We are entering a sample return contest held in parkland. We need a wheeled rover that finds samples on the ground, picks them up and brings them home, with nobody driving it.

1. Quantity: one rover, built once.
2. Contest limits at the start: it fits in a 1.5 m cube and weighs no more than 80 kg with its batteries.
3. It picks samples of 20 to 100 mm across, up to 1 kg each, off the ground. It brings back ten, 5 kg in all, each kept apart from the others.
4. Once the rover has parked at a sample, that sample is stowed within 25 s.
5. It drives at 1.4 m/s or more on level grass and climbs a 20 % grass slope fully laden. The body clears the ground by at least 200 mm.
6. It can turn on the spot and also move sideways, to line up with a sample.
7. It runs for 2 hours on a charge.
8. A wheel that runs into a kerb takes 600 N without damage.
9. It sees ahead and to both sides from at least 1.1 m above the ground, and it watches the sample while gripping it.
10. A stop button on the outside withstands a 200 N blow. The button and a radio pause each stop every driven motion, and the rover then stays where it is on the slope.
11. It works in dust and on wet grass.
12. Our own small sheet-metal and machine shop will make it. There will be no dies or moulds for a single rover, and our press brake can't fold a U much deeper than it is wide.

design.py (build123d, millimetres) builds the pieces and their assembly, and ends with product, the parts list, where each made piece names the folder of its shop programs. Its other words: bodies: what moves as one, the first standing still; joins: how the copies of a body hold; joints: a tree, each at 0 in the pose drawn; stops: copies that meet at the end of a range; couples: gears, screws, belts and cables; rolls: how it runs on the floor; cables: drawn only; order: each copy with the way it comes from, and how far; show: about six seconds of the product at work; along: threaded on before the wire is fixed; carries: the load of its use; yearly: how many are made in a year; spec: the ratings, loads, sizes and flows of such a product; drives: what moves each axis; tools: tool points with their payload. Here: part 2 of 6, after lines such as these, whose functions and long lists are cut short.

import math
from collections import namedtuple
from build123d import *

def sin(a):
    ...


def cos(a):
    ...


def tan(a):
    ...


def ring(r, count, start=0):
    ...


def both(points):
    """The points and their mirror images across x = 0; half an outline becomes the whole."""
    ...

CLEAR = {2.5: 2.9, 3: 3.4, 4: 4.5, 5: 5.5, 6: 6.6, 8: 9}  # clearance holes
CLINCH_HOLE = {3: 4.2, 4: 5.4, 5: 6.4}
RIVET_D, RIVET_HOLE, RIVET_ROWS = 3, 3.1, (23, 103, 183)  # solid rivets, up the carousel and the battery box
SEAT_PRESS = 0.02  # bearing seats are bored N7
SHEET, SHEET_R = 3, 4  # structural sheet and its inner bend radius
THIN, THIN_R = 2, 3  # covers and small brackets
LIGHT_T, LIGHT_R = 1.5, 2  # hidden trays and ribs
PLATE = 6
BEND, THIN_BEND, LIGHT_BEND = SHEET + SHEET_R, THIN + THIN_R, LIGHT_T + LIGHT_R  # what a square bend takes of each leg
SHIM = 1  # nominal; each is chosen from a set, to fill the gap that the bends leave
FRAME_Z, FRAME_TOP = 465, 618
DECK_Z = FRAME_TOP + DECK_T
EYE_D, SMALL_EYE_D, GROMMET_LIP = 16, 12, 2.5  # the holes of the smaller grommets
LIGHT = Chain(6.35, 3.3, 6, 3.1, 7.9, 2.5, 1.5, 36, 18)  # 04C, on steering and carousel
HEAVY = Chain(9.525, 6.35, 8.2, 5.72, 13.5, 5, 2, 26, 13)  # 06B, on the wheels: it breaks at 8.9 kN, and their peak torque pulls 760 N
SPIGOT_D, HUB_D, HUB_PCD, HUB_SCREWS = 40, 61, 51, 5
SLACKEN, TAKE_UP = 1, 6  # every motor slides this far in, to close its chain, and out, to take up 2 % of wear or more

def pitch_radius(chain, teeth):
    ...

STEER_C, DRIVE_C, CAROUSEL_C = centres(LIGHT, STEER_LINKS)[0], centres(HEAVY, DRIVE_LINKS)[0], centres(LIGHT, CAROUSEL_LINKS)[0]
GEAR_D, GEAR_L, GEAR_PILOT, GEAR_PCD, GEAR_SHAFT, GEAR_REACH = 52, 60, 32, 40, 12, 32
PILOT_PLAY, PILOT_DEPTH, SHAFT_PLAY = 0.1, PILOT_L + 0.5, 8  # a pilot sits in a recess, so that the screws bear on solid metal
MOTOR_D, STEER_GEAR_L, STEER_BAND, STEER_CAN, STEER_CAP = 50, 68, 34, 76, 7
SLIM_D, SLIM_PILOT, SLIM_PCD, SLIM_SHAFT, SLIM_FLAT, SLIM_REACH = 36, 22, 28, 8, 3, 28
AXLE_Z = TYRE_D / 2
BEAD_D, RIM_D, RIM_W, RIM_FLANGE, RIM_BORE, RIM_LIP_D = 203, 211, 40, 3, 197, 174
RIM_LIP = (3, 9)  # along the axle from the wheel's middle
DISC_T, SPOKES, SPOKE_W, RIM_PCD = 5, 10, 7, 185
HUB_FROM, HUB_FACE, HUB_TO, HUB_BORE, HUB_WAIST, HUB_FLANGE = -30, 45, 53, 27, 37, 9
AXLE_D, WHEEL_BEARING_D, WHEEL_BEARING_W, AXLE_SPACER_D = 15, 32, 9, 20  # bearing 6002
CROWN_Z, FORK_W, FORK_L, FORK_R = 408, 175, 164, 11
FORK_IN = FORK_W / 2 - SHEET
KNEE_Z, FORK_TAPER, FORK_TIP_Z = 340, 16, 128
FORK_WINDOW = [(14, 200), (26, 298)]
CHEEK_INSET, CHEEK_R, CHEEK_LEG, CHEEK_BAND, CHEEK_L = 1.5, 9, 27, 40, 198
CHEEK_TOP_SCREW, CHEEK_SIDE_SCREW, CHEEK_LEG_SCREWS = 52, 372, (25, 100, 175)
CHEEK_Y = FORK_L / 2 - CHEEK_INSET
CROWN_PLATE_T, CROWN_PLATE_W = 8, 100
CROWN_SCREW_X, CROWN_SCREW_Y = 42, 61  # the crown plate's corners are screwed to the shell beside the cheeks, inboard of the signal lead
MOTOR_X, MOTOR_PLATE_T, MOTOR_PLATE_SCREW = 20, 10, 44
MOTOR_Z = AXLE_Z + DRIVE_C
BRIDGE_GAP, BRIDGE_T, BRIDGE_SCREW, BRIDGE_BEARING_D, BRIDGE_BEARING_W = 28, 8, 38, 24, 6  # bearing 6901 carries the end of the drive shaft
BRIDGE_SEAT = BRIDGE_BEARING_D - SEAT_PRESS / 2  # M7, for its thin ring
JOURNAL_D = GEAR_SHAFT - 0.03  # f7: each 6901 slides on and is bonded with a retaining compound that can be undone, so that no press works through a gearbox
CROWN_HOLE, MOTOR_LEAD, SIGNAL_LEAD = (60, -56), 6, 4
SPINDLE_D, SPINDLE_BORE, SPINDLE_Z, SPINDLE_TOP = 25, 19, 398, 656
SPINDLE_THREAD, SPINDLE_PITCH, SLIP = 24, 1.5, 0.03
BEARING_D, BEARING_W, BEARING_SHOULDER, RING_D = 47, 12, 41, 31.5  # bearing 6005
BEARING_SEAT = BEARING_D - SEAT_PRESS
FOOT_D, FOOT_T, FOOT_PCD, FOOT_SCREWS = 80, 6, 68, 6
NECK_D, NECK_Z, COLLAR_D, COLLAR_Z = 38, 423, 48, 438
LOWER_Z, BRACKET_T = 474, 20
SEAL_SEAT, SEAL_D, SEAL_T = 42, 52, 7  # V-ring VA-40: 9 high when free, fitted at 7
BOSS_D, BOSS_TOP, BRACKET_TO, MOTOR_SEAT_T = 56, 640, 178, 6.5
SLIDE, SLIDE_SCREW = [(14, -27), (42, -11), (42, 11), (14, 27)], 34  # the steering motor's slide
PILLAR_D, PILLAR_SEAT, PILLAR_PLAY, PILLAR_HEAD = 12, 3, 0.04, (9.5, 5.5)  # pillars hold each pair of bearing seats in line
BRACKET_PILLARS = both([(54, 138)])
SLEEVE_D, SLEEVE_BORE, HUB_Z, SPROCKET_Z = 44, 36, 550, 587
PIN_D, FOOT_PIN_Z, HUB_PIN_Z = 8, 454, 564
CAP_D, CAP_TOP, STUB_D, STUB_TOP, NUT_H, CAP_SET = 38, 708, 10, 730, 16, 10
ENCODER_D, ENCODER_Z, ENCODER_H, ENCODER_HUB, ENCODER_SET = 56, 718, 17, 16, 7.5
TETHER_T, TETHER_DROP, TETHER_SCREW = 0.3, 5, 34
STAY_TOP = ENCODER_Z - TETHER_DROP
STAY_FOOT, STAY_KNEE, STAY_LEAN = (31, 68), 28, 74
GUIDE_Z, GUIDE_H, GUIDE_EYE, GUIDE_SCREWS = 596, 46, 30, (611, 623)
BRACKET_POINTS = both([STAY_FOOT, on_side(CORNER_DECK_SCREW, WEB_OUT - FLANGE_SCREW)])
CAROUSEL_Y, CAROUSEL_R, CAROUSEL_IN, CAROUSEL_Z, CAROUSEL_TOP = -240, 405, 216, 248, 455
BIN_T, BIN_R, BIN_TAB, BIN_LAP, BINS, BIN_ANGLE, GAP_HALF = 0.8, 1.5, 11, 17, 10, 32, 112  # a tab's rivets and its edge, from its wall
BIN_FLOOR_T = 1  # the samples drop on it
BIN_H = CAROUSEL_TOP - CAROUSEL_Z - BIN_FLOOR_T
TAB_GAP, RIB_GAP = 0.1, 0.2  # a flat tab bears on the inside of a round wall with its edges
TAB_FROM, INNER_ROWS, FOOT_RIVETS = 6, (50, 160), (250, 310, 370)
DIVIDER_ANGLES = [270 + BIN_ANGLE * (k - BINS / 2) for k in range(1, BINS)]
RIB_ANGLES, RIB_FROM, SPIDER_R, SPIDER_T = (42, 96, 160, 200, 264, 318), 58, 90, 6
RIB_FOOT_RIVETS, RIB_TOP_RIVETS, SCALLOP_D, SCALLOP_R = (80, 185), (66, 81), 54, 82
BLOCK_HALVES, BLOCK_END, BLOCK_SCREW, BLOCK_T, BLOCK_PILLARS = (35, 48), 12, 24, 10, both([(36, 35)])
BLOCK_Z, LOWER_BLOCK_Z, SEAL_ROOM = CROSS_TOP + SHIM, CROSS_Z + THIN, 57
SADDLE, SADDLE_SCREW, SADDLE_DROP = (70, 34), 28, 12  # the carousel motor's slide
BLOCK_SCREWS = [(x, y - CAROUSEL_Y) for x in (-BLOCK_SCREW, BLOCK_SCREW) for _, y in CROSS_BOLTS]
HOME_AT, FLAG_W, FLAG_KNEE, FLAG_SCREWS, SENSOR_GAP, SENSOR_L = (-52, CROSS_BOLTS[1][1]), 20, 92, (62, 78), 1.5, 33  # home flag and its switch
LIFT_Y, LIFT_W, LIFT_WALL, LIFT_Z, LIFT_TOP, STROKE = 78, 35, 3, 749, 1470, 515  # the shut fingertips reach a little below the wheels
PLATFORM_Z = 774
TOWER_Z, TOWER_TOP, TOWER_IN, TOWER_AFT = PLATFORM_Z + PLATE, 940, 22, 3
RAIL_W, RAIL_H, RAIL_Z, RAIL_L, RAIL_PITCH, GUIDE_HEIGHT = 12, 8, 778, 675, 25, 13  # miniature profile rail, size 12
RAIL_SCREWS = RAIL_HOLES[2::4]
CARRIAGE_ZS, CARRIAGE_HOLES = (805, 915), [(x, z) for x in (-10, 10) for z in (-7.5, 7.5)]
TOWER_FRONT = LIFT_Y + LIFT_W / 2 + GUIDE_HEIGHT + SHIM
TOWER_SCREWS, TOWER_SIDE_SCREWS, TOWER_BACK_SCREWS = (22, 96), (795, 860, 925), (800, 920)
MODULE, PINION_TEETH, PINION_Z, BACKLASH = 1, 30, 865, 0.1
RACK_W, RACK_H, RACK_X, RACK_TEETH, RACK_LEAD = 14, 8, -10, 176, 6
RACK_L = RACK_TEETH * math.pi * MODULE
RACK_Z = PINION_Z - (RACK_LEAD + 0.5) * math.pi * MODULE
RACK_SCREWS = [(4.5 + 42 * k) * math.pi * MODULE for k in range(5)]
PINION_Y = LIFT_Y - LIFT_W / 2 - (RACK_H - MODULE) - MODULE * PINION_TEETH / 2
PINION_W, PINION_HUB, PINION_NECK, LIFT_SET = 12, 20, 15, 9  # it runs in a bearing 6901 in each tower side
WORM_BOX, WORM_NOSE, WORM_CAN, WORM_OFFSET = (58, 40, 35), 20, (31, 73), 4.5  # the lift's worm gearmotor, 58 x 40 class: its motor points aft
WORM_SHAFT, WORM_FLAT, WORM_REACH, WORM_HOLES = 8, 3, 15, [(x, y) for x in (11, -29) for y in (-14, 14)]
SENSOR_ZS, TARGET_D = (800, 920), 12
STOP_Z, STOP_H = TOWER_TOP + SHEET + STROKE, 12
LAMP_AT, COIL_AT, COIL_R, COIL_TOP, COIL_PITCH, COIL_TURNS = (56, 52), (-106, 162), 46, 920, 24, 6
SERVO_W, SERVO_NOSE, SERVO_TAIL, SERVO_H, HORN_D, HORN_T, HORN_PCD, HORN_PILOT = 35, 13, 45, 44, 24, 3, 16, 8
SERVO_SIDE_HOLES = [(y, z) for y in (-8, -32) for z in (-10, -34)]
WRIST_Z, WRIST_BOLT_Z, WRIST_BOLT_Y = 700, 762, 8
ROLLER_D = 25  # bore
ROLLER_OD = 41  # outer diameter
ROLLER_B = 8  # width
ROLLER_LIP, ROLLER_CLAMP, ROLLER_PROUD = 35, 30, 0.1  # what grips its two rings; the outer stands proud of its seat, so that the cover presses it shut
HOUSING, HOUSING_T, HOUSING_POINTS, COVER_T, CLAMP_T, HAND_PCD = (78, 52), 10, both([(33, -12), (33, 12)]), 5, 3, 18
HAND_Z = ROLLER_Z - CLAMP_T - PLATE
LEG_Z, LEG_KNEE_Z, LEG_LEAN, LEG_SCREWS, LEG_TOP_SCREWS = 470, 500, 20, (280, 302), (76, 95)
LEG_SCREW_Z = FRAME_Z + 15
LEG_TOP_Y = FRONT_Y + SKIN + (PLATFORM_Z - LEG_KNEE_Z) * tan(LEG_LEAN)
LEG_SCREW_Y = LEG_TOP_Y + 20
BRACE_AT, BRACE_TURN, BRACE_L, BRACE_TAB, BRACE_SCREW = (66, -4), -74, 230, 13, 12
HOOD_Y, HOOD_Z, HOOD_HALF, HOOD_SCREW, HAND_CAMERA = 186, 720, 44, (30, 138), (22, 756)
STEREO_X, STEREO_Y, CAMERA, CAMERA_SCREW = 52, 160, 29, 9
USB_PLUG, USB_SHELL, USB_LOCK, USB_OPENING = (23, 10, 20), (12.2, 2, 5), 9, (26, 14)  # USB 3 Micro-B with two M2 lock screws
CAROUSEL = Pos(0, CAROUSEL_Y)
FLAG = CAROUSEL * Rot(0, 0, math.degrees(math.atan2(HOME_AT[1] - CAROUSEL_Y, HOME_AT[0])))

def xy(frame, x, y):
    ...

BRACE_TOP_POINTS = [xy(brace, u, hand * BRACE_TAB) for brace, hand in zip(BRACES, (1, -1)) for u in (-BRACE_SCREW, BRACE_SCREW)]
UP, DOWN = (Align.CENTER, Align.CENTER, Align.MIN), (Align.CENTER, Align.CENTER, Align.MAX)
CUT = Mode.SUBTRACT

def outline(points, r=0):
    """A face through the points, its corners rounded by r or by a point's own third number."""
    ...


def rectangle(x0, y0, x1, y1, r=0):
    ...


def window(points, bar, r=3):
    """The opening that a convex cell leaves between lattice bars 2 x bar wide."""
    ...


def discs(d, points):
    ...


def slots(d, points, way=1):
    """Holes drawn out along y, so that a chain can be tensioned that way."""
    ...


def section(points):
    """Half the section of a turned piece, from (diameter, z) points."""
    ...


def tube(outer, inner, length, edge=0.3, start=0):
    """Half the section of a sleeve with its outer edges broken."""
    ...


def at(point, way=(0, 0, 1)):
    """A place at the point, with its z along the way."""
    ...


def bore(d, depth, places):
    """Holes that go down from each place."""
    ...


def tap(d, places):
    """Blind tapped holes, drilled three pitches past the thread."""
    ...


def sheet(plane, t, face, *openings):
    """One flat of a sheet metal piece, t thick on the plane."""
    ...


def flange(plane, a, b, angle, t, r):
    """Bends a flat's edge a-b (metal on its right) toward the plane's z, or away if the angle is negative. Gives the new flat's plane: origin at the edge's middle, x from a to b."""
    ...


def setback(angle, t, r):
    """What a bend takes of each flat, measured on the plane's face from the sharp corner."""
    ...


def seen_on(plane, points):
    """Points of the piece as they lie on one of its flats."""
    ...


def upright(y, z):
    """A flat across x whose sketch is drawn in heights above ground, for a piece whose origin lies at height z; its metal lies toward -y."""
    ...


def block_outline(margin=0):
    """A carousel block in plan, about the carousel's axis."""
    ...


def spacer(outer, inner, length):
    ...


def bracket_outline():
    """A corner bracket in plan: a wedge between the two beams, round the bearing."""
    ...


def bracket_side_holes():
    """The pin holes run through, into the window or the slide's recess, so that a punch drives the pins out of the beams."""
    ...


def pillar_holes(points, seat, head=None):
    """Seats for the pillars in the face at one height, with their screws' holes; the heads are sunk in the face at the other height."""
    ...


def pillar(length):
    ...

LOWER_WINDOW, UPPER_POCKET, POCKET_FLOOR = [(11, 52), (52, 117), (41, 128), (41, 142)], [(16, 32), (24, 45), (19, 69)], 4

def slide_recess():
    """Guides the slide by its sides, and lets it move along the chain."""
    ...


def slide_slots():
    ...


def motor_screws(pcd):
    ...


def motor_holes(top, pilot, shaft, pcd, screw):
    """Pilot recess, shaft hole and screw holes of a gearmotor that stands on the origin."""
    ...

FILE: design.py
def bearing_boss(z, top):
    """The boss of an upper bearing from z to top, with its seat, shoulder and lead-in."""
    revolve(section([(0, z), (BOSS_D, z), (BOSS_D, top), (0, top)]), Axis.Z)
    revolve(section([(0, 0), (BEARING_SHOULDER, 0), (BEARING_SHOULDER, top - BEARING_W), (BEARING_SEAT, top - BEARING_W), (BEARING_SEAT, top - 0.5), (BEARING_SEAT + 1, top), (0, top)]), Axis.Z, mode=CUT)


def make_upper_bracket():
    base, (motor, screws) = FRAME_TOP - BRACKET_T, slide_slots()
    with BuildPart() as bracket:
        extrude(bracket_outline(), amount=BRACKET_T, dir=(0, 0, 1))
        bearing_boss(BRACKET_T, BOSS_TOP - base)
        extrude(slide_recess(), amount=BRACKET_T - MOTOR_SEAT_T, mode=CUT)
        extrude(outline(both(UPPER_POCKET), 6), amount=BRACKET_T - POCKET_FLOOR, mode=CUT)
        extrude([*motor, *screws], amount=BRACKET_T, mode=CUT)
        pillar_holes(BRACKET_PILLARS, 0, BRACKET_T)
        bore(4, BRACKET_T, [Pos(x, y, BRACKET_T) for x, y in BRACKET_POINTS])
        bore(3, 10, [at((0, -BOSS_D / 2, z - base), (0, -1, 0)) for z in GUIDE_SCREWS])
        bracket_side_holes()
    return bracket.part


def make_motor_slide():
    """Carries the steering motor; two screws beside the motor clamp it under the upper bracket"""
    with BuildPart() as slide:
        extrude(outline(both(SLIDE), 7), amount=PLATE)
        motor_holes(PLATE, GEAR_PILOT, GEAR_SHAFT, GEAR_PCD, 5)
        bore(5, PLATE, [Pos(x, y, PLATE) for x, y in both([(SLIDE_SCREW, 0)])])
    return slide.part


def cross_hole(d, z, reach):
    bore(d, reach, [at((reach / 2, 0, z), (1, 0, 0))])


def make_spindle():
    """Quenched and tempered tube, ground, threaded for the cap and pinned to foot and hub"""
    length, seat, root = SPINDLE_TOP - SPINDLE_Z, BOSS_TOP - SPINDLE_Z - 1, SPINDLE_THREAD - 2.2
    with BuildPart() as spindle:
        revolve(section([(SPINDLE_BORE, 0), (SPINDLE_D - 2, 0), (SPINDLE_D, 1), (SPINDLE_D, seat), (root, seat), (root, seat + 3), (SPINDLE_THREAD, seat + 3),
                         (SPINDLE_THREAD, length - 1.2), (SPINDLE_THREAD - 2.4, length), (SPINDLE_BORE, length)]), Axis.Z)
        for z in (FOOT_PIN_Z, HUB_PIN_Z):
            cross_hole(PIN_D, z - SPINDLE_Z, SPINDLE_D + 2)
    return spindle.part


def make_spindle_foot():
    fit, top = SPINDLE_D + SLIP, LOWER_Z - CROWN_Z
    with BuildPart() as foot:
        revolve(section([(fit + 1, 0), (FOOT_D, 0), (FOOT_D, FOOT_T - 0.5), (FOOT_D - 1, FOOT_T), (COLLAR_D + 8, FOOT_T), (COLLAR_D, NECK_Z - CROWN_Z), (NECK_D, NECK_Z - CROWN_Z), (NECK_D, COLLAR_Z - CROWN_Z),
                         (COLLAR_D, COLLAR_Z - CROWN_Z), (COLLAR_D, top - SEAL_T), (SEAL_SEAT, top - SEAL_T), (SEAL_SEAT, top - 1.5), (SEAL_SEAT - 1, top - 1),
                         (RING_D, top - 1), (RING_D, top), (fit + 1, top), (fit, top - 0.5), (fit, 0.5)]), Axis.Z)
        bore(CLEAR[5], FOOT_T, [Pos(x, y, FOOT_T) for x, y in ring(FOOT_PCD / 2, FOOT_SCREWS)])
        cross_hole(PIN_D, FOOT_PIN_Z - CROWN_Z, COLLAR_D + 2)
    return foot.part


def make_column_sleeve():
    """Centred on the spindle by its nose."""
    length, nose, fit = HUB_Z - LOWER_Z - BEARING_W, BRACKET_T - BEARING_W + 2, SPINDLE_D + 0.4
    with BuildPart() as sleeve:
        revolve(section([(fit, 0), (RING_D, 0), (RING_D, nose), (SLEEVE_D - 2, nose), (SLEEVE_D, nose + 1), (SLEEVE_D, length), (SLEEVE_BORE, length), (SLEEVE_BORE, nose + 4), (fit, nose + 4)]), Axis.Z)
    return sleeve.part


def make_sprocket_hub():
    """Its nose is the shoulder that the upper bearing is clamped against."""
    fit, seat, top = SPINDLE_D + SLIP, SPROCKET_Z - HUB_Z, BOSS_TOP - BEARING_W - HUB_Z
    with BuildPart() as hub:
        revolve(section([(fit + 1, 0), (SPIGOT_D - 1, 0), (SPIGOT_D, 0.5), (SPIGOT_D, seat - 7), (HUB_D, seat - 7), (HUB_D, seat), (SPIGOT_D, seat), (SPIGOT_D, seat + 3.5), (SPIGOT_D - 1, seat + 4),
                         (RING_D, seat + 4), (RING_D, top), (fit + 1, top), (fit, top - 0.5), (fit, 0.5)]), Axis.Z)
        bore(4, 7, [Pos(x, y, seat) for x, y in ring(HUB_PCD / 2, HUB_SCREWS)])
        cross_hole(PIN_D, HUB_PIN_Z - HUB_Z, SPIGOT_D + 2)
    return hub.part


def locking_holes():
    """For the set screw, and opposite it for a pin spanner."""
    bore(4, CAP_D / 2, [at((CAP_D / 2, 0, CAP_SET), (1, 0, 0))])
    bore(5, 4, [at((-CAP_D / 2, 0, CAP_SET), (-1, 0, 0))])


def make_column_cap():
    """Screws onto the spindle, clamps the upper bearing on the sprocket hub and turns the encoder."""
    top, stub, thread, core = CAP_TOP - BOSS_TOP, STUB_TOP - BOSS_TOP, SPINDLE_TOP - BOSS_TOP + 4, SPINDLE_THREAD - SPINDLE_PITCH
    with BuildPart() as cap:
        revolve(section([(SPINDLE_THREAD, 0), (RING_D, 0), (RING_D, 1.5), (CAP_D, 1.5), (CAP_D, top - 1), (CAP_D - 2, top), (STUB_D, top), (STUB_D, stub - 0.5), (STUB_D - 1, stub), (0, stub),
                         (0, top - 16), (core, top - 16), (core, thread), (SPINDLE_THREAD, thread)]), Axis.Z)
        locking_holes()
    return cap.part


def make_carousel_nut():
    with BuildPart() as nut:
        revolve(section([(SPINDLE_THREAD, 0), (RING_D, 0), (RING_D, 1.5), (CAP_D, 1.5), (CAP_D, NUT_H - 1), (CAP_D - 2, NUT_H), (SPINDLE_THREAD, NUT_H)]), Axis.Z)
        locking_holes()
    return nut.part


def sprocket_outline(chain, teeth):
    """Each flank is struck from the next roller's centre. A gap lies on +x."""
    r, seat, edges = pitch_radius(chain, teeth), chain.roller / 2 + 0.15, []
    tip, rollers = r + chain.tip, [Vector(*p) for p in ring(r, teeth)]
    swing = math.degrees(math.acos((r * r + tip * tip - (chain.pitch - seat) ** 2) / (2 * r * tip)))
    for k, here in enumerate(rollers):
        before, after, a, step = rollers[k - 1], rollers[(k + 1) % teeth], 360 * k / teeth, 360 / teeth
        root, out, on = here + (before - here) * (seat / chain.pitch), here + (after - here) * (seat / chain.pitch), after + (here - after) * (seat / chain.pitch)
        first, second = Vector(tip, 0).rotate(Axis.Z, a + step - swing), Vector(tip, 0).rotate(Axis.Z, a + swing)
        edges += [Edge.make_three_point_arc(root, here * (1 - seat / r), out), Edge.make_three_point_arc(out, after + ((out + first) / 2 - after).normalized() * (chain.pitch - seat), first),
                  Edge.make_line(first, second), Edge.make_three_point_arc(second, here + ((second + on) / 2 - here).normalized() * (chain.pitch - seat), on)]
    return Face(Wire(edges))


def chain_wheel(chain):
    with BuildPart() as sprocket:
        sheet(Plane.XY, chain.tooth, sprocket_outline(chain, chain.big), discs(SPIGOT_D + 0.2, [(0, 0)]), discs(CLEAR[4], ring(HUB_PCD / 2, HUB_SCREWS)))
    return sprocket.part


def make_sprocket():
    return chain_wheel(LIGHT)


def make_wheel_sprocket():
    return chain_wheel(HEAVY)


def make_encoder_stay():
    """Only keeps the encoder from turning: that runs on its own bearings, and its tether takes up the stay's errors."""
    rise, (x, y), bar = STAY_TOP - THIN - FRAME_TOP, STAY_FOOT, 8
    knee, root = STAY_KNEE - setback(-STAY_LEAN, THIN, THIN_R), setback(STAY_LEAN, THIN, THIN_R)
    leg, half = rise / sin(STAY_LEAN) - setback(-STAY_LEAN, THIN, THIN_R) - root, 14
    with BuildPart() as stay:
        sheet(Plane.XY.offset(rise), THIN, outline(both([(half, -17, 4), (TETHER_SCREW + 6, -5, 3), (TETHER_SCREW + 6, 5, 3), (half, 18), (half, knee)])), discs(ENCODER_HUB + 6, [(0, 0)]),
              discs(CLINCH_HOLE[3], both([(TETHER_SCREW, 0)])))
        flat = flange(Plane.XY.offset(rise), (-half, knee), (half, knee), -STAY_LEAN, THIN, THIN_R)
        sheet(flat, THIN, outline(both([(half, 0), (half, 6), (x + bar, leg - 8), (x + bar, leg), (x - bar, leg), (x - bar, leg - 8), (x - 1, leg - 8), (0, 2, 5)])))
        for hand in (1, -1):
            foot, screw = flange(flat, (hand * x - bar, leg), (hand * x + bar, leg), STAY_LEAN, THIN, THIN_R), y - STAY_KNEE - rise / tan(STAY_LEAN) - root
            sheet(foot, THIN, outline(both([(bar, 0), (bar, screw + 7, 4)])), discs(CLEAR[4], [(0, screw)]))
    return stay.part


def make_cable_guide():
    """Two eyes that grip the fork's leads, with their plug between them."""
    half, back, reach = 12, upright(0, GUIDE_Z), GUIDE_EYE - THIN_BEND
    with BuildPart() as guide:
        sheet(back, THIN, rectangle(-half, GUIDE_Z + THIN_BEND, half, GUIDE_Z + GUIDE_H - THIN_BEND), discs(CLEAR[3], [(0, z) for z in GUIDE_SCREWS]))
        for z, way in ((GUIDE_Z + GUIDE_H - THIN_BEND, 1), (GUIDE_Z + THIN_BEND, -1)):
            arm = flange(back, (-way * half, z), (way * half, z), 90, THIN, THIN_R)
            sheet(arm, THIN, outline(both([(half, 0), (half, reach + half, 8)])), discs(EYE_D, [(0, reach)]))
    return guide.part


# ======== Fork
def fork_half(z):
    return FORK_L / 2 - (KNEE_Z - z) * tan(FORK_TAPER)


def cheek_holes():
    """Where the shell's screws meet a cheek's edges: (y, height) down one leg."""
    middle, knee = CHEEK_Y - PLATE / 2, KNEE_Z + (CHEEK_INSET + PLATE / 2) * tan(FORK_TAPER / 2)
    return [(middle, CHEEK_SIDE_SCREW), *((middle - s * sin(FORK_TAPER), knee - s * cos(FORK_TAPER)) for s in CHEEK_LEG_SCREWS)]


MOTOR_PLATE_POINTS = [(MOTOR_X + MOTOR_PLATE_T / 2, y) for y in (-MOTOR_PLATE_SCREW, MOTOR_PLATE_SCREW)]
CROWN_POINTS = both([(CROWN_SCREW_X, y) for y in (-CROWN_SCREW_Y, CROWN_SCREW_Y)])
CHEEK_POINTS = [(x, y) for x in (-CHEEK_TOP_SCREW, CHEEK_TOP_SCREW) for y in (PLATE / 2 - CHEEK_Y, CHEEK_Y - PLATE / 2)]


def fork_side(hand, motor_hole=()):
    """Half the crown and one windowed leg; the origin is on the crown's underside. A whole U is too deep for the brake, so the shell parts on its middle"""
    half, reach, start = FORK_L / 2, FORK_IN - FORK_R, CROWN_Z - SHEET - FORK_R

    def down(points):
        return [(p[0], start - p[1], *p[2:]) for p in points]
    with BuildPart() as side:
        sheet(Plane.XY, SHEET, rectangle(0, -half, hand * reach, half), discs(SPINDLE_D + 0.3, [(0, 0)]), discs(CLEAR[5], [*ring(FOOT_PCD / 2, FOOT_SCREWS), *MOTOR_PLATE_POINTS, *CROWN_POINTS]),
              discs(CLEAR[3], CHEEK_POINTS), discs(SMALL_EYE_D, [CROWN_HOLE]))
        leg = flange(Plane.XY, (hand * reach, hand * half), (hand * reach, -hand * half), -90, SHEET, FORK_R)
        sheet(leg, SHEET, outline(down(both([(half, start), (half, KNEE_Z, 20), (fork_half(FORK_TIP_Z), FORK_TIP_Z, 20)]))), outline(down(both(FORK_WINDOW)), 8),
              discs(8.2, down([(0, AXLE_Z)])), discs(CLEAR[3], down(both(cheek_holes()))), slots(MOTOR_D + 2, down(motor_hole), -1))
    return side.part


def make_fork_chain_side():
    return fork_side(1)


def make_fork_motor_side():
    return fork_side(-1, [(0, MOTOR_Z)])


def make_fork_cheek():
    """Closes the shell fore and aft and follows its taper."""
    top, inner = CROWN_Z - SHEET, FORK_IN - CHEEK_LEG
    knee, back = KNEE_Z + (CHEEK_INSET + PLATE + CHEEK_R) * tan(FORK_TAPER / 2), upright(PLATE - CHEEK_Y, top)
    with BuildPart() as cheek:
        sheet(back, PLATE, outline(both([(inner, top - CHEEK_BAND, 14), (inner, knee), (FORK_IN, knee), (FORK_IN, top, FORK_R + 0.5)])))
        for hand in (1, -1):
            leg = flange(back, *sorted([(hand * inner, knee), (hand * FORK_IN, knee)], reverse=True), -FORK_TAPER, PLATE, CHEEK_R)
            sheet(leg, PLATE, outline([(-hand * CHEEK_LEG / 2, 0), (hand * CHEEK_LEG / 2, 0), (hand * CHEEK_LEG / 2, 20), (hand * (CHEEK_LEG / 2 - 8), CHEEK_L, 10), (-hand * CHEEK_LEG / 2, CHEEK_L)]))
            tap(3, [at((hand * FORK_IN, -y, z - top), (hand, 0, 0)) for y, z in cheek_holes()])
        tap(3, [Pos(x, y, 0) for x, y in CHEEK_POINTS if y < 0])
    return cheek.part


def make_crown_plate():
    """Backs the crown under the spindle's foot, and carries the wheel's moment out to the cheeks"""
    with BuildPart() as plate:
        sheet(Plane.XY, CROWN_PLATE_T, rectangle(-CROWN_PLATE_W / 2, PLATE - CHEEK_Y + 0.5, CROWN_PLATE_W / 2, CHEEK_Y - PLATE - 0.5, 8), discs(SPINDLE_D + 0.3, [(0, 0)]),
              discs(5, [*ring(FOOT_PCD / 2, FOOT_SCREWS), *CROWN_POINTS]), discs(CLEAR[5], MOTOR_PLATE_POINTS), [rectangle(10 - CROWN_SCREW_X, hand * 42, 14, hand * 66, 8) for hand in (1, -1)])
    return plate.part


MOTOR_PLATE_TOP, BRIDGE_POINTS = CROWN_Z - SHEET - CROWN_PLATE_T - MOTOR_Z, both([(BRIDGE_SCREW, 0)])


def motor_plate_outline():
    half = MOTOR_PLATE_SCREW + 7
    return outline(both([(18, -25, 10), (BRIDGE_SCREW + 7, -6, 8), (half, MOTOR_PLATE_TOP - 16, 6), (half, MOTOR_PLATE_TOP)]))


def motor_plate_slots():
    """For the gearhead's pilot, its shaft and its screws."""
    return slots(GEAR_PILOT + PILOT_PLAY, [(0, 0)]), slots(GEAR_SHAFT + SHAFT_PLAY, [(0, 0)]), slots(CLEAR[5], motor_screws(GEAR_PCD))


def make_motor_plate():
    """Hangs under the crown; the origin is on the motor's axis and +y is up"""
    pilot, shaft, screws = motor_plate_slots()
    with BuildPart() as plate:
        sheet(Plane.XY, MOTOR_PLATE_T, motor_plate_outline(), shaft, screws, discs(5, BRIDGE_POINTS))
        extrude(pilot, amount=PILOT_DEPTH, mode=CUT)
        tap(5, [at((x, MOTOR_PLATE_TOP, MOTOR_PLATE_T / 2), (0, 1, 0)) for x in (-MOTOR_PLATE_SCREW, MOTOR_PLATE_SCREW)])
    return plate.part


def bridge_outline():
    return outline(both([(10, -18), (BRIDGE_SCREW + 7, -TAKE_UP - 6), (BRIDGE_SCREW + 7, SLACKEN + 6), (10, 18)]), 5)


def make_shaft_bridge():
    """Bears the drive shaft beyond its pinion, and slides with the motor"""
    seat, shoulder = BRIDGE_SEAT, BRIDGE_BEARING_D - 3
    with BuildPart() as bridge:
        sheet(Plane.XY, BRIDGE_T, bridge_outline(), slots(CLEAR[5], BRIDGE_POINTS, -1))
        revolve(section([(0, 0), (seat + 1, 0), (seat, 0.5), (seat, BRIDGE_BEARING_W), (shoulder, BRIDGE_BEARING_W), (shoulder, BRIDGE_T), (0, BRIDGE_T)]), Axis.Z, mode=CUT)
    return bridge.part


def make_bridge_spacer():
    return spacer(12, CLEAR[5], BRIDGE_GAP)


# ======== Wheel; z runs along the axle from the tyre's middle
def make_rim():
    half, (lip0, lip1) = RIM_W / 2, RIM_LIP
    with BuildPart() as rim:
        revolve(section([(RIM_BORE + 1, -half), (RIM_D, -half), (RIM_D, RIM_FLANGE - half), (BEAD_D, RIM_FLANGE - half), (BEAD_D, half - RIM_FLANGE), (RIM_D, half - RIM_FLANGE), (RIM_D, half),
                         (RIM_BORE + 1, half), (RIM_BORE, half - 0.5), (RIM_BORE, lip1), (RIM_LIP_D, lip1), (RIM_LIP_D, lip0), (RIM_BORE, lip0), (RIM_BORE, 0.5 - half)]), Axis.Z)
        bore(4, lip1 - lip0, [Pos(x, y, lip1) for x, y in ring(RIM_PCD / 2, HUB_SCREWS)])
    return rim.part


def make_spoke_disc():
    with BuildPart() as disc:
        with BuildSketch() as opening:
            Circle(RIM_LIP_D / 2)
            Circle(HUB_D / 2 + 2, mode=CUT)
            with PolarLocations(RIM_LIP_D / 4, SPOKES):
                Rectangle(RIM_LIP_D / 2 + 4, SPOKE_W, mode=CUT)
            fillet(opening.vertices(), 4)
        sheet(Plane.XY, DISC_T, discs(RIM_BORE - 1.2, [(0, 0)])[0], list(opening.sketch.faces()), discs(SPIGOT_D + 0.3, [(0, 0)]),
              discs(CLEAR[4], [*ring(HUB_PCD / 2, HUB_SCREWS), *ring(RIM_PCD / 2, HUB_SCREWS)]))
    return disc.part


def make_wheel_hub():
    face, d, w = RIM_LIP[0], WHEEL_BEARING_D - SEAT_PRESS, WHEEL_BEARING_W
    near, far = face + HUB_FLANGE, HUB_FACE - HUB_FLANGE
    with BuildPart() as hub:
        revolve(section([(d + 1, HUB_FROM), (SPIGOT_D - 1, HUB_FROM), (SPIGOT_D, HUB_FROM + 0.5), (SPIGOT_D, face), (HUB_D, face), (HUB_D, near), (HUB_WAIST, near), (HUB_WAIST, far), (HUB_D, far),
                         (HUB_D, HUB_FACE), (SPIGOT_D, HUB_FACE), (SPIGOT_D, HUB_TO - 0.5), (SPIGOT_D - 1, HUB_TO), (d + 1, HUB_TO), (d, HUB_TO - 0.5), (d, HUB_TO - w), (HUB_BORE, HUB_TO - w),
                         (HUB_BORE, HUB_FROM + w), (d, HUB_FROM + w), (d, HUB_FROM + 0.5)]), Axis.Z)
        bore(4, HUB_FACE - face, [Pos(x, y, HUB_FACE) for x, y in ring(HUB_PCD / 2, HUB_SCREWS)])
    return hub.part


def make_axle():
    """A little shorter than the fork is wide, so that its screws clamp the spacers and inner rings"""
    half = FORK_IN - 0.2
    with BuildPart() as axle:
        revolve(tube(AXLE_D, 0, 2 * half, 0.8, -half), Axis.Z)
        tap(8, [at((0, 0, way * half), (0, 0, way)) for way in (1, -1)])
    return axle.part


def make_long_axle_spacer():
    return spacer(AXLE_SPACER_D, AXLE_D + 0.3, FORK_IN + HUB_FROM)


def make_short_axle_spacer():
    return spacer(AXLE_SPACER_D, AXLE_D + 0.3, FORK_IN - HUB_TO)


def make_bearing_spacer():
    return spacer(AXLE_SPACER_D, AXLE_D + 0.3, HUB_TO - HUB_FROM - 2 * WHEEL_BEARING_W)


# ======== Carousel: ten bins and a gap for the hand; it is riveted throughout, and the cut holes set every piece in its place
def gap_angle(r):
    return math.degrees(math.asin(GAP_HALF / (r - BIN_T)))


def rivet_angle(offset, r):
    """Where the tab of an upright web meets a round wall, if the web stands so far beside the axis."""
    return math.degrees(math.asin((offset + BIN_TAB) / r))


DIVIDER_OFFSET, GAP_OFFSET, RIB_OFFSET = -BIN_T / 2, GAP_HALF + 0.5, -LIGHT_T / 2
BIN_WALLS = [(90, GAP_OFFSET, 1), *((a, DIVIDER_OFFSET, 1) for a in DIVIDER_ANGLES), (450, GAP_OFFSET, -1)]  # angle, offset and hand
RIBS = [(90 + a, RIB_OFFSET, 1) for a in RIB_ANGLES]
OUTER_TAB_R, RIB_TAB_R, RIB_SEAT = CAROUSEL_R - BIN_T - TAB_GAP, CAROUSEL_IN - BIN_T - RIB_GAP, CROWN_Z - SPIDER_T - CAROUSEL_Z - BIN_FLOOR_T


def tab_angles(webs, r):
    return [a + hand * rivet_angle(offset, r) for a, offset, hand in webs]


def flange_points(webs, stations):
    """Rivets of the level flanges, in plan."""
    return [xy(Rot(0, 0, a), x, hand * (offset + BIN_TAB)) for a, offset, hand in webs for x in stations]


def make_carousel_floor():
    notch, sectors = math.sqrt(CAROUSEL_IN ** 2 - GAP_HALF ** 2), []
    for a, b in zip(RIB_ANGLES, RIB_ANGLES[1:]):
        sectors.append(window([(0, 0), *((-CAROUSEL_IN * sin(t), CAROUSEL_IN * cos(t)) for t in (a, (a + b) / 2, b))], BIN_LAP + 1, 12))
    with BuildPart() as floor:
        sheet(Plane.XY, BIN_FLOOR_T, discs(2 * CAROUSEL_R, [(0, 0)])[0], outline(both([(0, 34, 12), (GAP_HALF, notch + 4, 12), (GAP_HALF, CAROUSEL_R + 10)])), sectors,
              discs(RIVET_HOLE, flange_points(BIN_WALLS, FOOT_RIVETS) + flange_points(RIBS, RIB_FOOT_RIVETS)))
    return floor.part


def rolled_wall(r, angles, rows):
    """A wall of outer radius r that is open across the gap."""
    start = gap_angle(r)
    with BuildPart() as wall:
        revolve(section([(2 * (r - BIN_T), 0), (2 * r, 0), (2 * r, BIN_H), (2 * (r - BIN_T), BIN_H)]).rotate(Axis.Z, 90 + start), Axis.Z, 360 - 2 * start)
        bore(RIVET_HOLE, 3 * BIN_T, [Rot(0, 0, a) * at((r + BIN_T, 0, z), (1, 0, 0)) for a in angles for z in rows])
    return wall.part


OUTER_ANGLES, INNER_ANGLES, RIB_TAB_ANGLES = tab_angles(BIN_WALLS, OUTER_TAB_R), tab_angles(BIN_WALLS, CAROUSEL_IN), tab_angles(RIBS, RIB_TAB_R)


def make_outer_wall():
    return rolled_wall(CAROUSEL_R, OUTER_ANGLES, RIVET_ROWS)


def make_inner_wall():
    return rolled_wall(CAROUSEL_IN, INNER_ANGLES + RIB_TAB_ANGLES, INNER_ROWS)


def drum_web(offset):
    """An upright flat along x, drawn in height and x; its tabs and flanges turn toward +y."""
    return Plane((0, offset, 0), x_dir=(0, 0, 1), z_dir=(0, 1, 0))


def web_end(offset, r, way, t, bend):
    """Where a web's flat ends, if its tab lies against a round wall that stands outward (way 1) or inward (-1) of it."""
    lean = rivet_angle(offset, r)
    return (r - offset * sin(lean)) / cos(lean) - way * setback(90 + way * lean, t, bend)


def wall_tab(offset, r, way, t, bend, rows):
    lean, end, half = rivet_angle(offset, r), web_end(offset, r, way, t, bend), (BIN_H - TAB_FROM) / 2
    tab = flange(drum_web(offset), *[(TAB_FROM, end), (BIN_H, end)][::way], 90 + way * lean, t, bend)
    rivets = seen_on(tab, [(r * cos(lean), r * sin(lean), z) for z in rows])
    sheet(tab, t, outline(both([(half, 0), (half, rivets[0][1] + BIN_LAP - BIN_TAB, 3)])), discs(RIVET_HOLE, rivets))


def level_flange(offset, z, start, end, t, bend, stations, rake):
    """Its outer face lies at height z; it runs from start to end, and is drawn in by the rake at the end."""
    half, reach = abs(end - start) / 2, BIN_LAP - t - bend
    root = z + math.copysign(t + bend, end - start)
    flat = flange(drum_web(offset), (root, start), (root, end), 90, t, bend)
    sheet(flat, t, outline([(-half, 0), (half, 0), (half - rake, reach, 3), (-half, reach, 3)]), discs(RIVET_HOLE, seen_on(flat, [(x, offset + BIN_TAB, z) for x in stations])))


def bin_wall(offset):
    """Runs from the inner wall to the outer, and is riveted to both and to the floor."""
    start, end = web_end(offset, CAROUSEL_IN, -1, BIN_T, BIN_R), web_end(offset, OUTER_TAB_R, 1, BIN_T, BIN_R)
    with BuildPart() as wall:
        sheet(drum_web(offset), BIN_T, rectangle(BIN_T + BIN_R, start, BIN_H, end))
        wall_tab(offset, OUTER_TAB_R, 1, BIN_T, BIN_R, RIVET_ROWS)
        wall_tab(offset, CAROUSEL_IN, -1, BIN_T, BIN_R, INNER_ROWS)
        level_flange(offset, 0, start + 4, end - 4, BIN_T, BIN_R, FOOT_RIVETS, 2)
    return wall.part


def make_divider():
    return bin_wall(DIVIDER_OFFSET)


def make_gap_wall():
    return bin_wall(GAP_OFFSET)


def make_right_gap_wall():
    left = make_gap_wall()
    with BuildPart() as wall:
        mirror(left, Plane.XZ)
    return wall.part


def make_carousel_rib():
    """Hangs the floor and the inner wall from the carousel plate"""
    end, top, bar = web_end(RIB_OFFSET, RIB_TAB_R, 1, LIGHT_T, LIGHT_R), RIB_SEAT - LIGHT_BEND, 6
    frame = [(LIGHT_BEND + 2, RIB_FROM + bar), (LIGHT_BEND + 2, end - 2), (BIN_H - 10, end - 2), (top - 50, RIB_FROM + bar)]
    with BuildPart() as rib:
        sheet(drum_web(RIB_OFFSET), LIGHT_T, outline([(LIGHT_BEND, RIB_FROM), (LIGHT_BEND, end), (BIN_H, end), (BIN_H, end - 12), (top, SPIDER_R + 10), (top, RIB_FROM)]),
              [window(cell, bar, 4) for cell in ([frame[0], frame[1], frame[3]], [frame[3], frame[1], frame[2]])])
        wall_tab(RIB_OFFSET, RIB_TAB_R, 1, LIGHT_T, LIGHT_R, INNER_ROWS)
        level_flange(RIB_OFFSET, 0, RIB_FROM, end - 4, LIGHT_T, LIGHT_R, RIB_FOOT_RIVETS, 2)
        level_flange(RIB_OFFSET, RIB_SEAT, SPIDER_R - 2, RIB_FROM, LIGHT_T, LIGHT_R, RIB_TOP_RIVETS, 0)
    return rib.part


FLAG_POINTS = [xy(CAROUSEL.inverse() * FLAG, r, 0) for r in FLAG_SCREWS]


def make_home_flag():
    """Screwed to the carousel plate; it passes under the home switch once a turn"""
    half, rise, knee = FLAG_W / 2, CAROUSEL_TOP - CROWN_Z - 2 * THIN_BEND, FLAG_KNEE - THIN_BEND
    reach = math.dist(HOME_AT, (0, CAROUSEL_Y)) + half - FLAG_KNEE - THIN_R
    with BuildPart() as flag:
        sheet(Plane.XY, THIN, outline([(knee, -half), (knee, half), (FLAG_SCREWS[0] - 7, half, 3), (FLAG_SCREWS[0] - 7, -half, 3)]), discs(CLEAR[3], [(r, 0) for r in FLAG_SCREWS]))
        riser = flange(Plane.XY, (knee, half), (knee, -half), 90, THIN, THIN_R)
        sheet(riser, THIN, rectangle(-half, 0, half, rise))
        sheet(flange(riser, (-half, rise), (half, rise), -90, THIN, THIN_R), THIN, outline(both([(half, 0), (half, reach, 3)])))
    return flag.part

def make_carousel_plate():
    """Lies on the ribs and takes the spindle's foot; it is scalloped between them, but not under the home flag"""
    between = [90 + (a + b) / 2 + 5 for a, b in zip(RIB_ANGLES, (*RIB_ANGLES[1:], RIB_ANGLES[0] + 360)) if b - a > 45]
    scallops = [p for p in ((SCALLOP_R * cos(a), SCALLOP_R * sin(a)) for a in between) if math.dist(p, FLAG_POINTS[1]) > SCALLOP_D]
    with BuildPart() as plate:
        sheet(Plane.XY, SPIDER_T, discs(2 * SPIDER_R, [(0, 0)])[0], discs(SPINDLE_D + 0.3, [(0, 0)]), discs(5, ring(FOOT_PCD / 2, FOOT_SCREWS)), discs(3, FLAG_POINTS),
              discs(RIVET_HOLE, flange_points(RIBS, RIB_TOP_RIVETS)), discs(SCALLOP_D, scallops))
    return plate.part


SADDLE_POINTS = both([(SADDLE_SCREW, -CAROUSEL_C)])


def saddle_slots():
    return slots(SLIM_D + 1, [(0, -CAROUSEL_C)], -1), slots(CLEAR[4], SADDLE_POINTS, -1)


def make_upper_block():
    """Bridges the cross members with the carousel's upper bearing and its motor."""
    motor, screws = saddle_slots()
    with BuildPart() as block:
        sheet(Plane.XY, BLOCK_T, block_outline(), motor, screws, discs(CLEAR[5], BLOCK_SCREWS))
        bearing_boss(BLOCK_T, BOSS_TOP - BLOCK_Z)
        pillar_holes(BLOCK_PILLARS, 0)
    return block.part


def saddle_outline():
    return rectangle(-SADDLE[0] / 2, -SADDLE[1] / 2, SADDLE[0] / 2, SADDLE[1] / 2, 4)


def saddle_trough():
    return rectangle(-SLIM_D / 2 - 1, -SADDLE[1], SLIM_D / 2 + 1, SADDLE[1], 8)


def make_motor_saddle():
    """Hangs the carousel's motor close over its chain, and slides under the upper block"""
    with BuildPart() as saddle:
        extrude(saddle_outline(), amount=PLATE + SADDLE_DROP)
        extrude(saddle_trough().moved(Pos(0, 0, PLATE)), amount=SADDLE_DROP, mode=CUT)
        motor_holes(PLATE, SLIM_PILOT, SLIM_SHAFT, SLIM_PCD, 3)
        tap(4, [Pos(x, 0, PLATE + SADDLE_DROP) for x, _ in SADDLE_POINTS])
    return saddle.part


def make_saddle_cover():
    """Moves with the motor, under its clamp screws, and closes the block's slots"""
    half = SADDLE_SCREW + 6
    with BuildPart() as cover:
        sheet(Plane.XY, THIN, outline(both([(14, -27), (half, -14), (half, 14), (14, 28)]), 5), discs(SLIM_D + 0.4, [(0, 0)]), discs(CLEAR[4], both([(SADDLE_SCREW, 0)])))
    return cover.part


def block_window():
    return rectangle(-24, -86, 24, -38, 8)


def make_lower_block():
    """Carries the carousel's lower bearing"""
    seal, top = LOWER_Z - LOWER_BLOCK_Z, BRACKET_T
    with BuildPart() as block:
        sheet(Plane.XY, BLOCK_T, block_outline(-1), block_window(), discs(5, BLOCK_SCREWS))
        Cylinder(BOSS_D / 2, top, align=UP)
        revolve(section([(0, 0), (SEAL_ROOM, 0), (SEAL_ROOM, seal), (BEARING_SEAT + 1, seal), (BEARING_SEAT, seal + 0.5), (BEARING_SEAT, seal + BEARING_W), (BEARING_SHOULDER, seal + BEARING_W),
                         (BEARING_SHOULDER, top), (0, top)]), Axis.Z, mode=CUT)
        bore(PILLAR_D, PILLAR_SEAT, [Pos(x, y, BLOCK_T) for x, y in BLOCK_PILLARS])
        bore(CLEAR[5], BLOCK_T, [Pos(x, y, BLOCK_T) for x, y in BLOCK_PILLARS])
    return block.part


def make_block_pillar():
    """Holds the carousel's two blocks in line"""
    return pillar(BLOCK_Z - LOWER_BLOCK_Z - BLOCK_T + 2 * PILLAR_SEAT)


# ======== Picker
def make_right_leg():
    """A leaning lattice from the front beam's foot to the platform."""
    lean, rest, back = LEG_LEAN, 90 - LEG_LEAN, Plane((0, 0, -FRAME_Z), x_dir=(-1, 0, 0), z_dir=(0, 1, 0))
    x0, x1, x2, x3 = LEG_SCREWS[0] - 11, LEG_SCREWS[1] + 11, LEG_TOP_SCREWS[0] - 10, LEG_TOP_SCREWS[1] + 10
    knee = LEG_KNEE_Z - setback(lean, SHEET, SHEET_R)
    length = (PLATFORM_Z - LEG_KNEE_Z) / cos(lean) - setback(lean, SHEET, SHEET_R) - setback(rest, SHEET, SHEET_R)

    def drawn(points, middle=0):
        return [(middle - p[0], *p[1:]) for p in points]
    with BuildPart() as leg:
        sheet(back, SHEET, outline(drawn([(x0, LEG_Z, 3), (x1, LEG_Z, 3), (x1, knee), (x0, knee)])), discs(CLEAR[4], drawn([(x, LEG_SCREW_Z) for x in LEG_SCREWS])))
        flat, middle = flange(back, *sorted(drawn([(x0, knee), (x1, knee)])), lean, SHEET, SHEET_R), (x0 + x1) / 2
        a, b, c, d, e, f = (x0 + 6, 14), (x1 - 4, 14), (186, 130), (240, 150), (x2 + 8, length - 14), (170, 217)
        sheet(flat, SHEET, outline(drawn([(x0, 0), (x1, 0), (x1, 14), (244, 152, 20), (x3 + 4, length - 10), (x3, length - 4), (x3, length), (x2, length), (x2, length - 14), (181, 128, 20), (x0, 12)], middle)),
              [window(drawn(cell, middle), 3.5, 2.5) for cell in ([a, b, d], [a, d, c], [c, d, f], [c, f, e])])
        tab = flange(flat, *sorted(drawn([(x2, length), (x3, length)], middle)), rest, SHEET, SHEET_R)
        screw = LEG_SCREW_Y - LEG_TOP_Y - setback(rest, SHEET, SHEET_R)
        sheet(tab, SHEET, outline(both([((x3 - x2) / 2, 0), ((x3 - x2) / 2, screw + 8, 3)])), discs(CLEAR[4], drawn([(x, screw) for x in LEG_TOP_SCREWS], (x2 + x3) / 2)))
    return leg.part


def make_left_leg():
    right = make_right_leg()
    with BuildPart() as leg:
        mirror(right, Plane.YZ)
    return leg.part


def make_right_brace():
    """An upright lattice from the platform back to the deck, with both tabs turned outward."""
    low, high, half, web = DECK_Z + BEND, PLATFORM_Z - BEND, 18, upright(0, DECK_Z)
    a, b, c, d, e, f = (-12, high - 14), (16, high - 6), (92, 686), (128, 722), (BRACE_L - 14, low + 14), (BRACE_L + 13, low + 16)
    with BuildPart() as brace:
        sheet(web, SHEET, outline([(half, high), (-half, high), (-half, high - 16), (89, 682, 20), (BRACE_L - half, low + 11), (BRACE_L - half, low), (BRACE_L + half, low), (BRACE_L + half, low + 18), (130, 726, 20), (half, high - 4)]),
              [window(cell, 3.5, 2.5) for cell in ([a, c, b], [b, c, d], [c, e, d], [d, e, f])])
        for x, z, way in ((0, high, 1), (BRACE_L, low, -1)):
            tab = flange(web, (x - way * half, z), (x + way * half, z), -90, SHEET, SHEET_R)
            sheet(tab, SHEET, outline(both([(half, 0), (half, BRACE_TAB - SHEET_R + 7, 3)])), discs(CLEAR[4], both([(BRACE_SCREW, BRACE_TAB - SHEET_R)])))
    return brace.part


def make_left_brace():
    right = make_right_brace()
    with BuildPart() as brace:
        mirror(right, Plane.XZ)
    return brace.part


def lift_opening(half=LIFT_W / 2 + 1.5, gap=2.5):
    """Lets the tube, its rail and its rack through a plate."""
    return rectangle(-half, LIFT_Y - LIFT_W / 2 - RACK_H - gap, half, LIFT_Y + LIFT_W / 2 + RAIL_H + gap, 2)


TOWER_POINTS = both([(TOWER_IN + PLATE / 2, y) for y in TOWER_SCREWS])
LEG_TOP_POINTS = both([(x, LEG_SCREW_Y) for x in LEG_TOP_SCREWS])
LAMP_POINTS = both([(LAMP_AT[0], LAMP_AT[1] + y) for y in (-17, 17)])


def make_platform():
    with BuildPart() as platform:
        sheet(Plane.XY, PLATE, outline(both([(98, -20), (106, 60), (106, 96), (HOOD_HALF, 112, 10), (HOOD_HALF, 150)]), 6), lift_opening(),
              [outline([(hand * x, y) for x, y in ((38, 20), (90, 20), (95, 78), (38, 78))], 7) for hand in (1, -1)],
              discs(4, [*LEG_TOP_POINTS, *BRACE_TOP_POINTS]), discs(CLEAR[3], TOWER_POINTS), discs(3, both([HOOD_SCREW])))
    return platform.part


def make_tower_side():
    """Drawn in y and height; both sides are the same piece, with a bearing of the pinion: the left one carries the lift's motor, the right one the limit switches."""
    front = TOWER_FRONT + PLATE
    with BuildPart() as side:
        sheet(Plane.YZ.offset(-PLATE / 2), PLATE, rectangle(TOWER_AFT, 0, front, TOWER_TOP - TOWER_Z), discs(BRIDGE_SEAT, [(PINION_Y, PINION_Z - TOWER_Z)]),
              discs(CLEAR[4], [(PINION_Y + x, PINION_Z - TOWER_Z + y) for x, y in WORM_HOLES]), discs(8, [(LIFT_Y, z - TOWER_Z) for z in SENSOR_ZS]),
              discs(CLEAR[3], [(TOWER_FRONT + PLATE / 2, z - TOWER_Z) for z in TOWER_SIDE_SCREWS]), rectangle(66, 38, 98, 122, 7))
        for z, way in ((0, -1), (TOWER_TOP - TOWER_Z, 1)):
            tap(3, [at((0, y, z), (0, 0, way)) for y in TOWER_SCREWS])
        tap(3, [at((0, TOWER_AFT, z - TOWER_Z), -Y) for z in TOWER_BACK_SCREWS])
    return side.part


def make_carriage_shim():
    """Cut from the gauge that leaves the rack its backlash, as measured at assembly"""
    with BuildPart() as shim:
        sheet(Plane.XY, SHIM, rectangle(-14, -12, 14, 12, 2), discs(CLEAR[3], CARRIAGE_HOLES))
    return shim.part


def make_tower_front():
    with BuildPart() as front:
        sheet(upright(PLATE, TOWER_Z), PLATE, rectangle(-TOWER_IN, TOWER_Z, TOWER_IN, TOWER_TOP), discs(CLEAR[3], [(x, z + dz) for z in CARRIAGE_ZS for x, dz in CARRIAGE_HOLES]))
        tap(3, [at((hand * TOWER_IN, PLATE / 2, z - TOWER_Z), (hand, 0, 0)) for hand in (1, -1) for z in TOWER_SIDE_SCREWS])
    return front.part


def make_tower_back():
    """Closes the tower over rack and pinion; its waist clears the lift's motor."""
    ear, waist, clear = TOWER_IN + PLATE + 2, TOWER_IN + PLATE - 1, WORM_BOX[1] / 2 + 4
    edge = [(ear, TOWER_Z + 1), (ear, PINION_Z - 2 * clear), (waist, PINION_Z - clear), (waist, PINION_Z + clear), (ear, PINION_Z + 2 * clear), (ear, TOWER_TOP - 1)]
    with BuildPart() as back:
        sheet(upright(0, TOWER_Z), LIGHT_T, outline(both(edge), 3), discs(CLEAR[3], both([(TOWER_IN + PLATE / 2, z) for z in TOWER_BACK_SCREWS])))
    return back.part


def make_tower_top():
    """Carries the lamps and the arm that the coiled lead hangs from, and stops the lift at the bottom."""
    front, arm = TOWER_FRONT + PLATE, Pos(*COIL_AT) * Rot(0, 0, -45)
    reach = [(*xy(arm, x, y), r) for x, y, r in ((70, 5, 8), (16, 5, 6), (8, 11, 6), (-11, 11, 9), (-11, -11, 9), (8, -11, 6), (16, -5, 6), (82, -5, 8))]
    with BuildPart() as top:
        sheet(Plane.XY, SHEET, outline([(-30, TOWER_AFT), (30, TOWER_AFT), (66, 28), (66, 76), (30, 86), (30, front), *reach, (-66, 76), (-66, 28)], 4),
              lift_opening(), discs(CLEAR[3], TOWER_POINTS), discs(3, LAMP_POINTS), discs(SMALL_EYE_D, [COIL_AT]))
    return top.part


def plug_openings(points):
    w, h = (size / 2 for size in USB_OPENING)
    return [rectangle(x - w, y - h, x + w, y + h, 3) for x, y in points]


def make_hood():
    """Shields the two cameras that look down on the hand."""
    start, drop = HOOD_SCREW[1] - 12, TOWER_Z - THIN_R - HOOD_Z
    with BuildPart() as hood:
        sheet(Plane.XY, THIN, outline(both([(HOOD_HALF, start, 4), (HOOD_HALF, HOOD_Y - THIN_R)])), discs(CLEAR[3], both([HOOD_SCREW])), plug_openings(both([(HAND_CAMERA[0], HOOD_Y - CAMERA / 2)])))
        face = flange(Plane.XY, (-HOOD_HALF, HOOD_Y - THIN_R), (HOOD_HALF, HOOD_Y - THIN_R), -90, THIN, THIN_R)
        sheet(face, THIN, outline(both([(HOOD_HALF, 0), (HOOD_HALF, drop, 6)])), discs(CLEAR[3], both([(HAND_CAMERA[0], TOWER_Z - THIN_R - HAND_CAMERA[1] + y) for y in (-CAMERA_SCREW, CAMERA_SCREW)])))
    return hood.part


def make_lift_tube():
    half, length = LIFT_W / 2, LIFT_TOP - LIFT_Z
    with BuildPart() as mast:
        extrude(rectangle(-half, -half, half, half, 0.5) - rectangle(LIFT_WALL - half, LIFT_WALL - half, half - LIFT_WALL, half - LIFT_WALL), amount=length, dir=(0, 0, 1))
        bore(3, LIFT_WALL, [at((0, half, RAIL_Z + z - LIFT_Z), (0, 1, 0)) for z in RAIL_SCREWS])
        bore(3, LIFT_WALL, [at((RACK_X, -half, RACK_Z + z - LIFT_Z), (0, -1, 0)) for z in RACK_SCREWS])
        bore(CLEAR[4], LIFT_W, [at((half, y, WRIST_BOLT_Z - LIFT_Z), (1, 0, 0)) for y in (-WRIST_BOLT_Y, WRIST_BOLT_Y)])
        bore(3, LIFT_WALL, [at((-half, y, STOP_Z + STOP_H / 2 - LIFT_Z), (-1, 0, 0)) for y in (-WRIST_BOLT_Y, WRIST_BOLT_Y)])
        bore(TARGET_D, LIFT_WALL, [at((half, 0, z - LIFT_Z), (1, 0, 0)) for z in (SENSOR_ZS[0], SENSOR_ZS[1] + STROKE)])  # the limit switches see these
    return mast.part


def make_tube_spacer():
    """Keeps a wrist bolt from crushing the tube"""
    return spacer(9, CLEAR[4], LIFT_W - 2 * LIFT_WALL)


def make_lift_stop():
    with BuildPart() as stop:
        sheet(Plane.XY, PLATE, rectangle(-WRIST_BOLT_Y - 6.5, -STOP_H / 2, WRIST_BOLT_Y + 6.5, STOP_H / 2, 2), discs(CLEAR[3], both([(WRIST_BOLT_Y, 0)])))
    return stop.part


def make_rack():
    """Along x, teeth up, screwed down through five tooth gaps"""
    step, line = math.pi * MODULE, RACK_H - MODULE
    wide, narrow = (step / 4 + BACKLASH / 2 + h * MODULE * tan(20) for h in (1, -1.25))
    teeth = [(x + u, z) for x in ((k + 0.5) * step for k in range(RACK_TEETH)) for u, z in ((-wide, RACK_H), (-narrow, line - 1.25 * MODULE), (narrow, line - 1.25 * MODULE), (wide, RACK_H))]
    with BuildPart() as rack:
        sheet(upright(RACK_W / 2, 0), RACK_W, outline([(RACK_L, 0), (0, 0), (0, RACK_H), *teeth, (RACK_L, RACK_H)]))
        bore(6, RACK_H - 2.5, [Pos(x, 0, RACK_H) for x in RACK_SCREWS])
        bore(CLEAR[3], RACK_H, [Pos(x, 0, RACK_H) for x in RACK_SCREWS])
    return rack.part


def gear_outline(teeth):
    """Involute teeth of 20 degrees, one of them on +x."""
    r = MODULE * teeth / 2
    base, root, tip, edges = r * cos(20), r - 1.25 * MODULE, r + MODULE, []

    def involute(radius):
        a = math.degrees(math.acos(min(base / radius, 1)))
        return math.degrees(tan(a)) - a

    def point(radius, k, hand):
        a = 360 * k / teeth + hand * (90 / teeth - math.degrees(BACKLASH / 2 / r) + involute(r) - involute(radius))
        return Vector(radius * cos(a), radius * sin(a))
    for k in range(teeth):
        edges += [Edge.make_line(point(root, k, -1), point(base, k, -1)), Edge.make_three_point_arc(*(point(x, k, -1) for x in (base, r, tip))), Edge.make_line(point(tip, k, -1), point(tip, k, 1)),
                  Edge.make_three_point_arc(*(point(x, k, 1) for x in (tip, r, base))), Edge.make_line(point(base, k, 1), point(root, k, 1)), Edge.make_line(point(root, k, 1), point(root, k + 1, -1))]
    return Face(Wire(edges))


TOWER_OUT = TOWER_IN + PLATE
TEETH_FROM = TOWER_OUT + RACK_X - PINION_W / 2


def lift_pinion_blank():
    """Half its section, from the motor's end."""
    journal, tip, end = JOURNAL_D, MODULE * (PINION_TEETH + 2), 2 * TOWER_OUT
    return [(WORM_SHAFT, 0), (journal - 1, 0), (journal, 0.5), (journal, PLATE), (PINION_NECK, PLATE), (PINION_NECK, PLATE + 0.5), (PINION_HUB, PLATE + 0.5), (PINION_HUB, TEETH_FROM), (tip, TEETH_FROM),
            (tip, TEETH_FROM + PINION_W), (PINION_NECK, TEETH_FROM + PINION_W), (PINION_NECK, end - PLATE - 0.2), (journal, end - PLATE - 0.2), (journal, end - 0.5), (journal - 1, end), (0, end),
            (0, WORM_REACH + 1), (WORM_SHAFT, WORM_REACH + 1)]


def make_lift_pinion():
    """One piece with its shaft, whose two bearings take the tooth force; the motor only turns it, by a set screw on its flat"""
    with BuildPart() as pinion:
        revolve(section(lift_pinion_blank()), Axis.Z)
        extrude((discs(2 * MODULE * PINION_TEETH, [(0, 0)])[0] - gear_outline(PINION_TEETH)).moved(Pos(0, 0, TEETH_FROM)), amount=PINION_W, dir=(0, 0, 1), mode=CUT)
        bore(4, PINION_HUB / 2, [at((-PINION_HUB / 2, 0, LIFT_SET), (-1, 0, 0))])
    return pinion.part


def make_wrist_plate():
    """Joins the wrist's housing and servo to the tube, and stops the lift at the top; drawn in y and height."""
    half, web, top = LIFT_W / 2, Plane.YZ.offset(LIFT_W / 2), PLATFORM_Z - WRIST_Z
    with BuildPart() as plate:
        sheet(web, SHEET, outline([(-39, 3, 3), (-half - 4, 3, 1), (-half - 4, BEND + 3, 1.5), (-half, BEND + 3, 1.5), (-half, BEND), (half, BEND), (half, top, 3), (-half, top, 3), (-39, 44, 3)]),
              discs(CLEAR[2.5], [(y, -z) for y, z in SERVO_SIDE_HOLES]), discs(CLEAR[4], both([(WRIST_BOLT_Y, WRIST_BOLT_Z - WRIST_Z)])))
        foot = flange(web, (half, BEND), (-half, BEND), 90, SHEET, SHEET_R)
        sheet(foot, SHEET, outline(both([(half, 0), (half, HOUSING[0] / 2 - half - BEND, 2)])), discs(CLEAR[3], seen_on(foot, [(x, y, 0) for x, y in HOUSING_POINTS[:2]])))
    return plate.part


def make_left_wrist_plate():
    right = make_wrist_plate()
    with BuildPart() as plate:
        mirror(right, Plane.YZ)
    return plate.part


def housing_outline():
    x, y = (size / 2 for size in HOUSING)
    return outline(both([(14, -y), (x, -18), (x, 18), (14, y)]), 5)


def make_wrist_housing():
    """Its bearing takes the hand's weight and every push on a finger, and the servo only the torque."""
    seat, floor, top = ROLLER_OD + SLIP, HOUSING_T - ROLLER_B, HOUSING_T - ROLLER_PROUD
    with BuildPart() as housing:
        sheet(Plane.XY, top, housing_outline(), discs(3, HOUSING_POINTS))
        revolve(section([(0, 0), (ROLLER_LIP, 0), (ROLLER_LIP, floor), (seat, floor), (seat, top - 0.5), (seat + 1, top), (0, top)]), Axis.Z, mode=CUT)
    return housing.part


def make_wrist_cover():
    """Clamps the bearing's split outer ring."""
    with BuildPart() as cover:
        sheet(Plane.XY, COVER_T, housing_outline(), discs(ROLLER_LIP, [(0, 0)]), discs(CLEAR[3], HOUSING_POINTS))
    return cover.part


HUB_RELIEF = 0.3  # the hub ends this short of the hand bar, whose screws clamp the inner ring
WRIST_HUB_L = WRIST_Z - HORN_T - HAND_Z - PLATE - HUB_RELIEF


def make_wrist_hub():
    """Its spigot centres it on the servo's horn"""
    fit, shoulder, pilot, top = ROLLER_D - SLIP, CLAMP_T + ROLLER_B - HUB_RELIEF, HORN_PILOT - SLIP, WRIST_HUB_L
    with BuildPart() as hub:
        revolve(section([(0, 0), (fit - 1, 0), (fit, 0.5), (fit, shoulder), (ROLLER_CLAMP, shoulder), (ROLLER_CLAMP, top), (pilot, top), (pilot, top + 1.2), (pilot - 0.6, top + 1.5), (0, top + 1.5)]), Axis.Z)
        bore(CLEAR[2.5], top, [Pos(x, y, top) for x, y in ring(HORN_PCD / 2, 4, 45)])
        tap(3, [at((x, y, 0), (0, 0, -1)) for x, y in ring(HAND_PCD / 2, 4)])
    return hub.part


def make_wrist_ring():
    return spacer(ROLLER_CLAMP, ROLLER_D + 0.2, CLAMP_T)
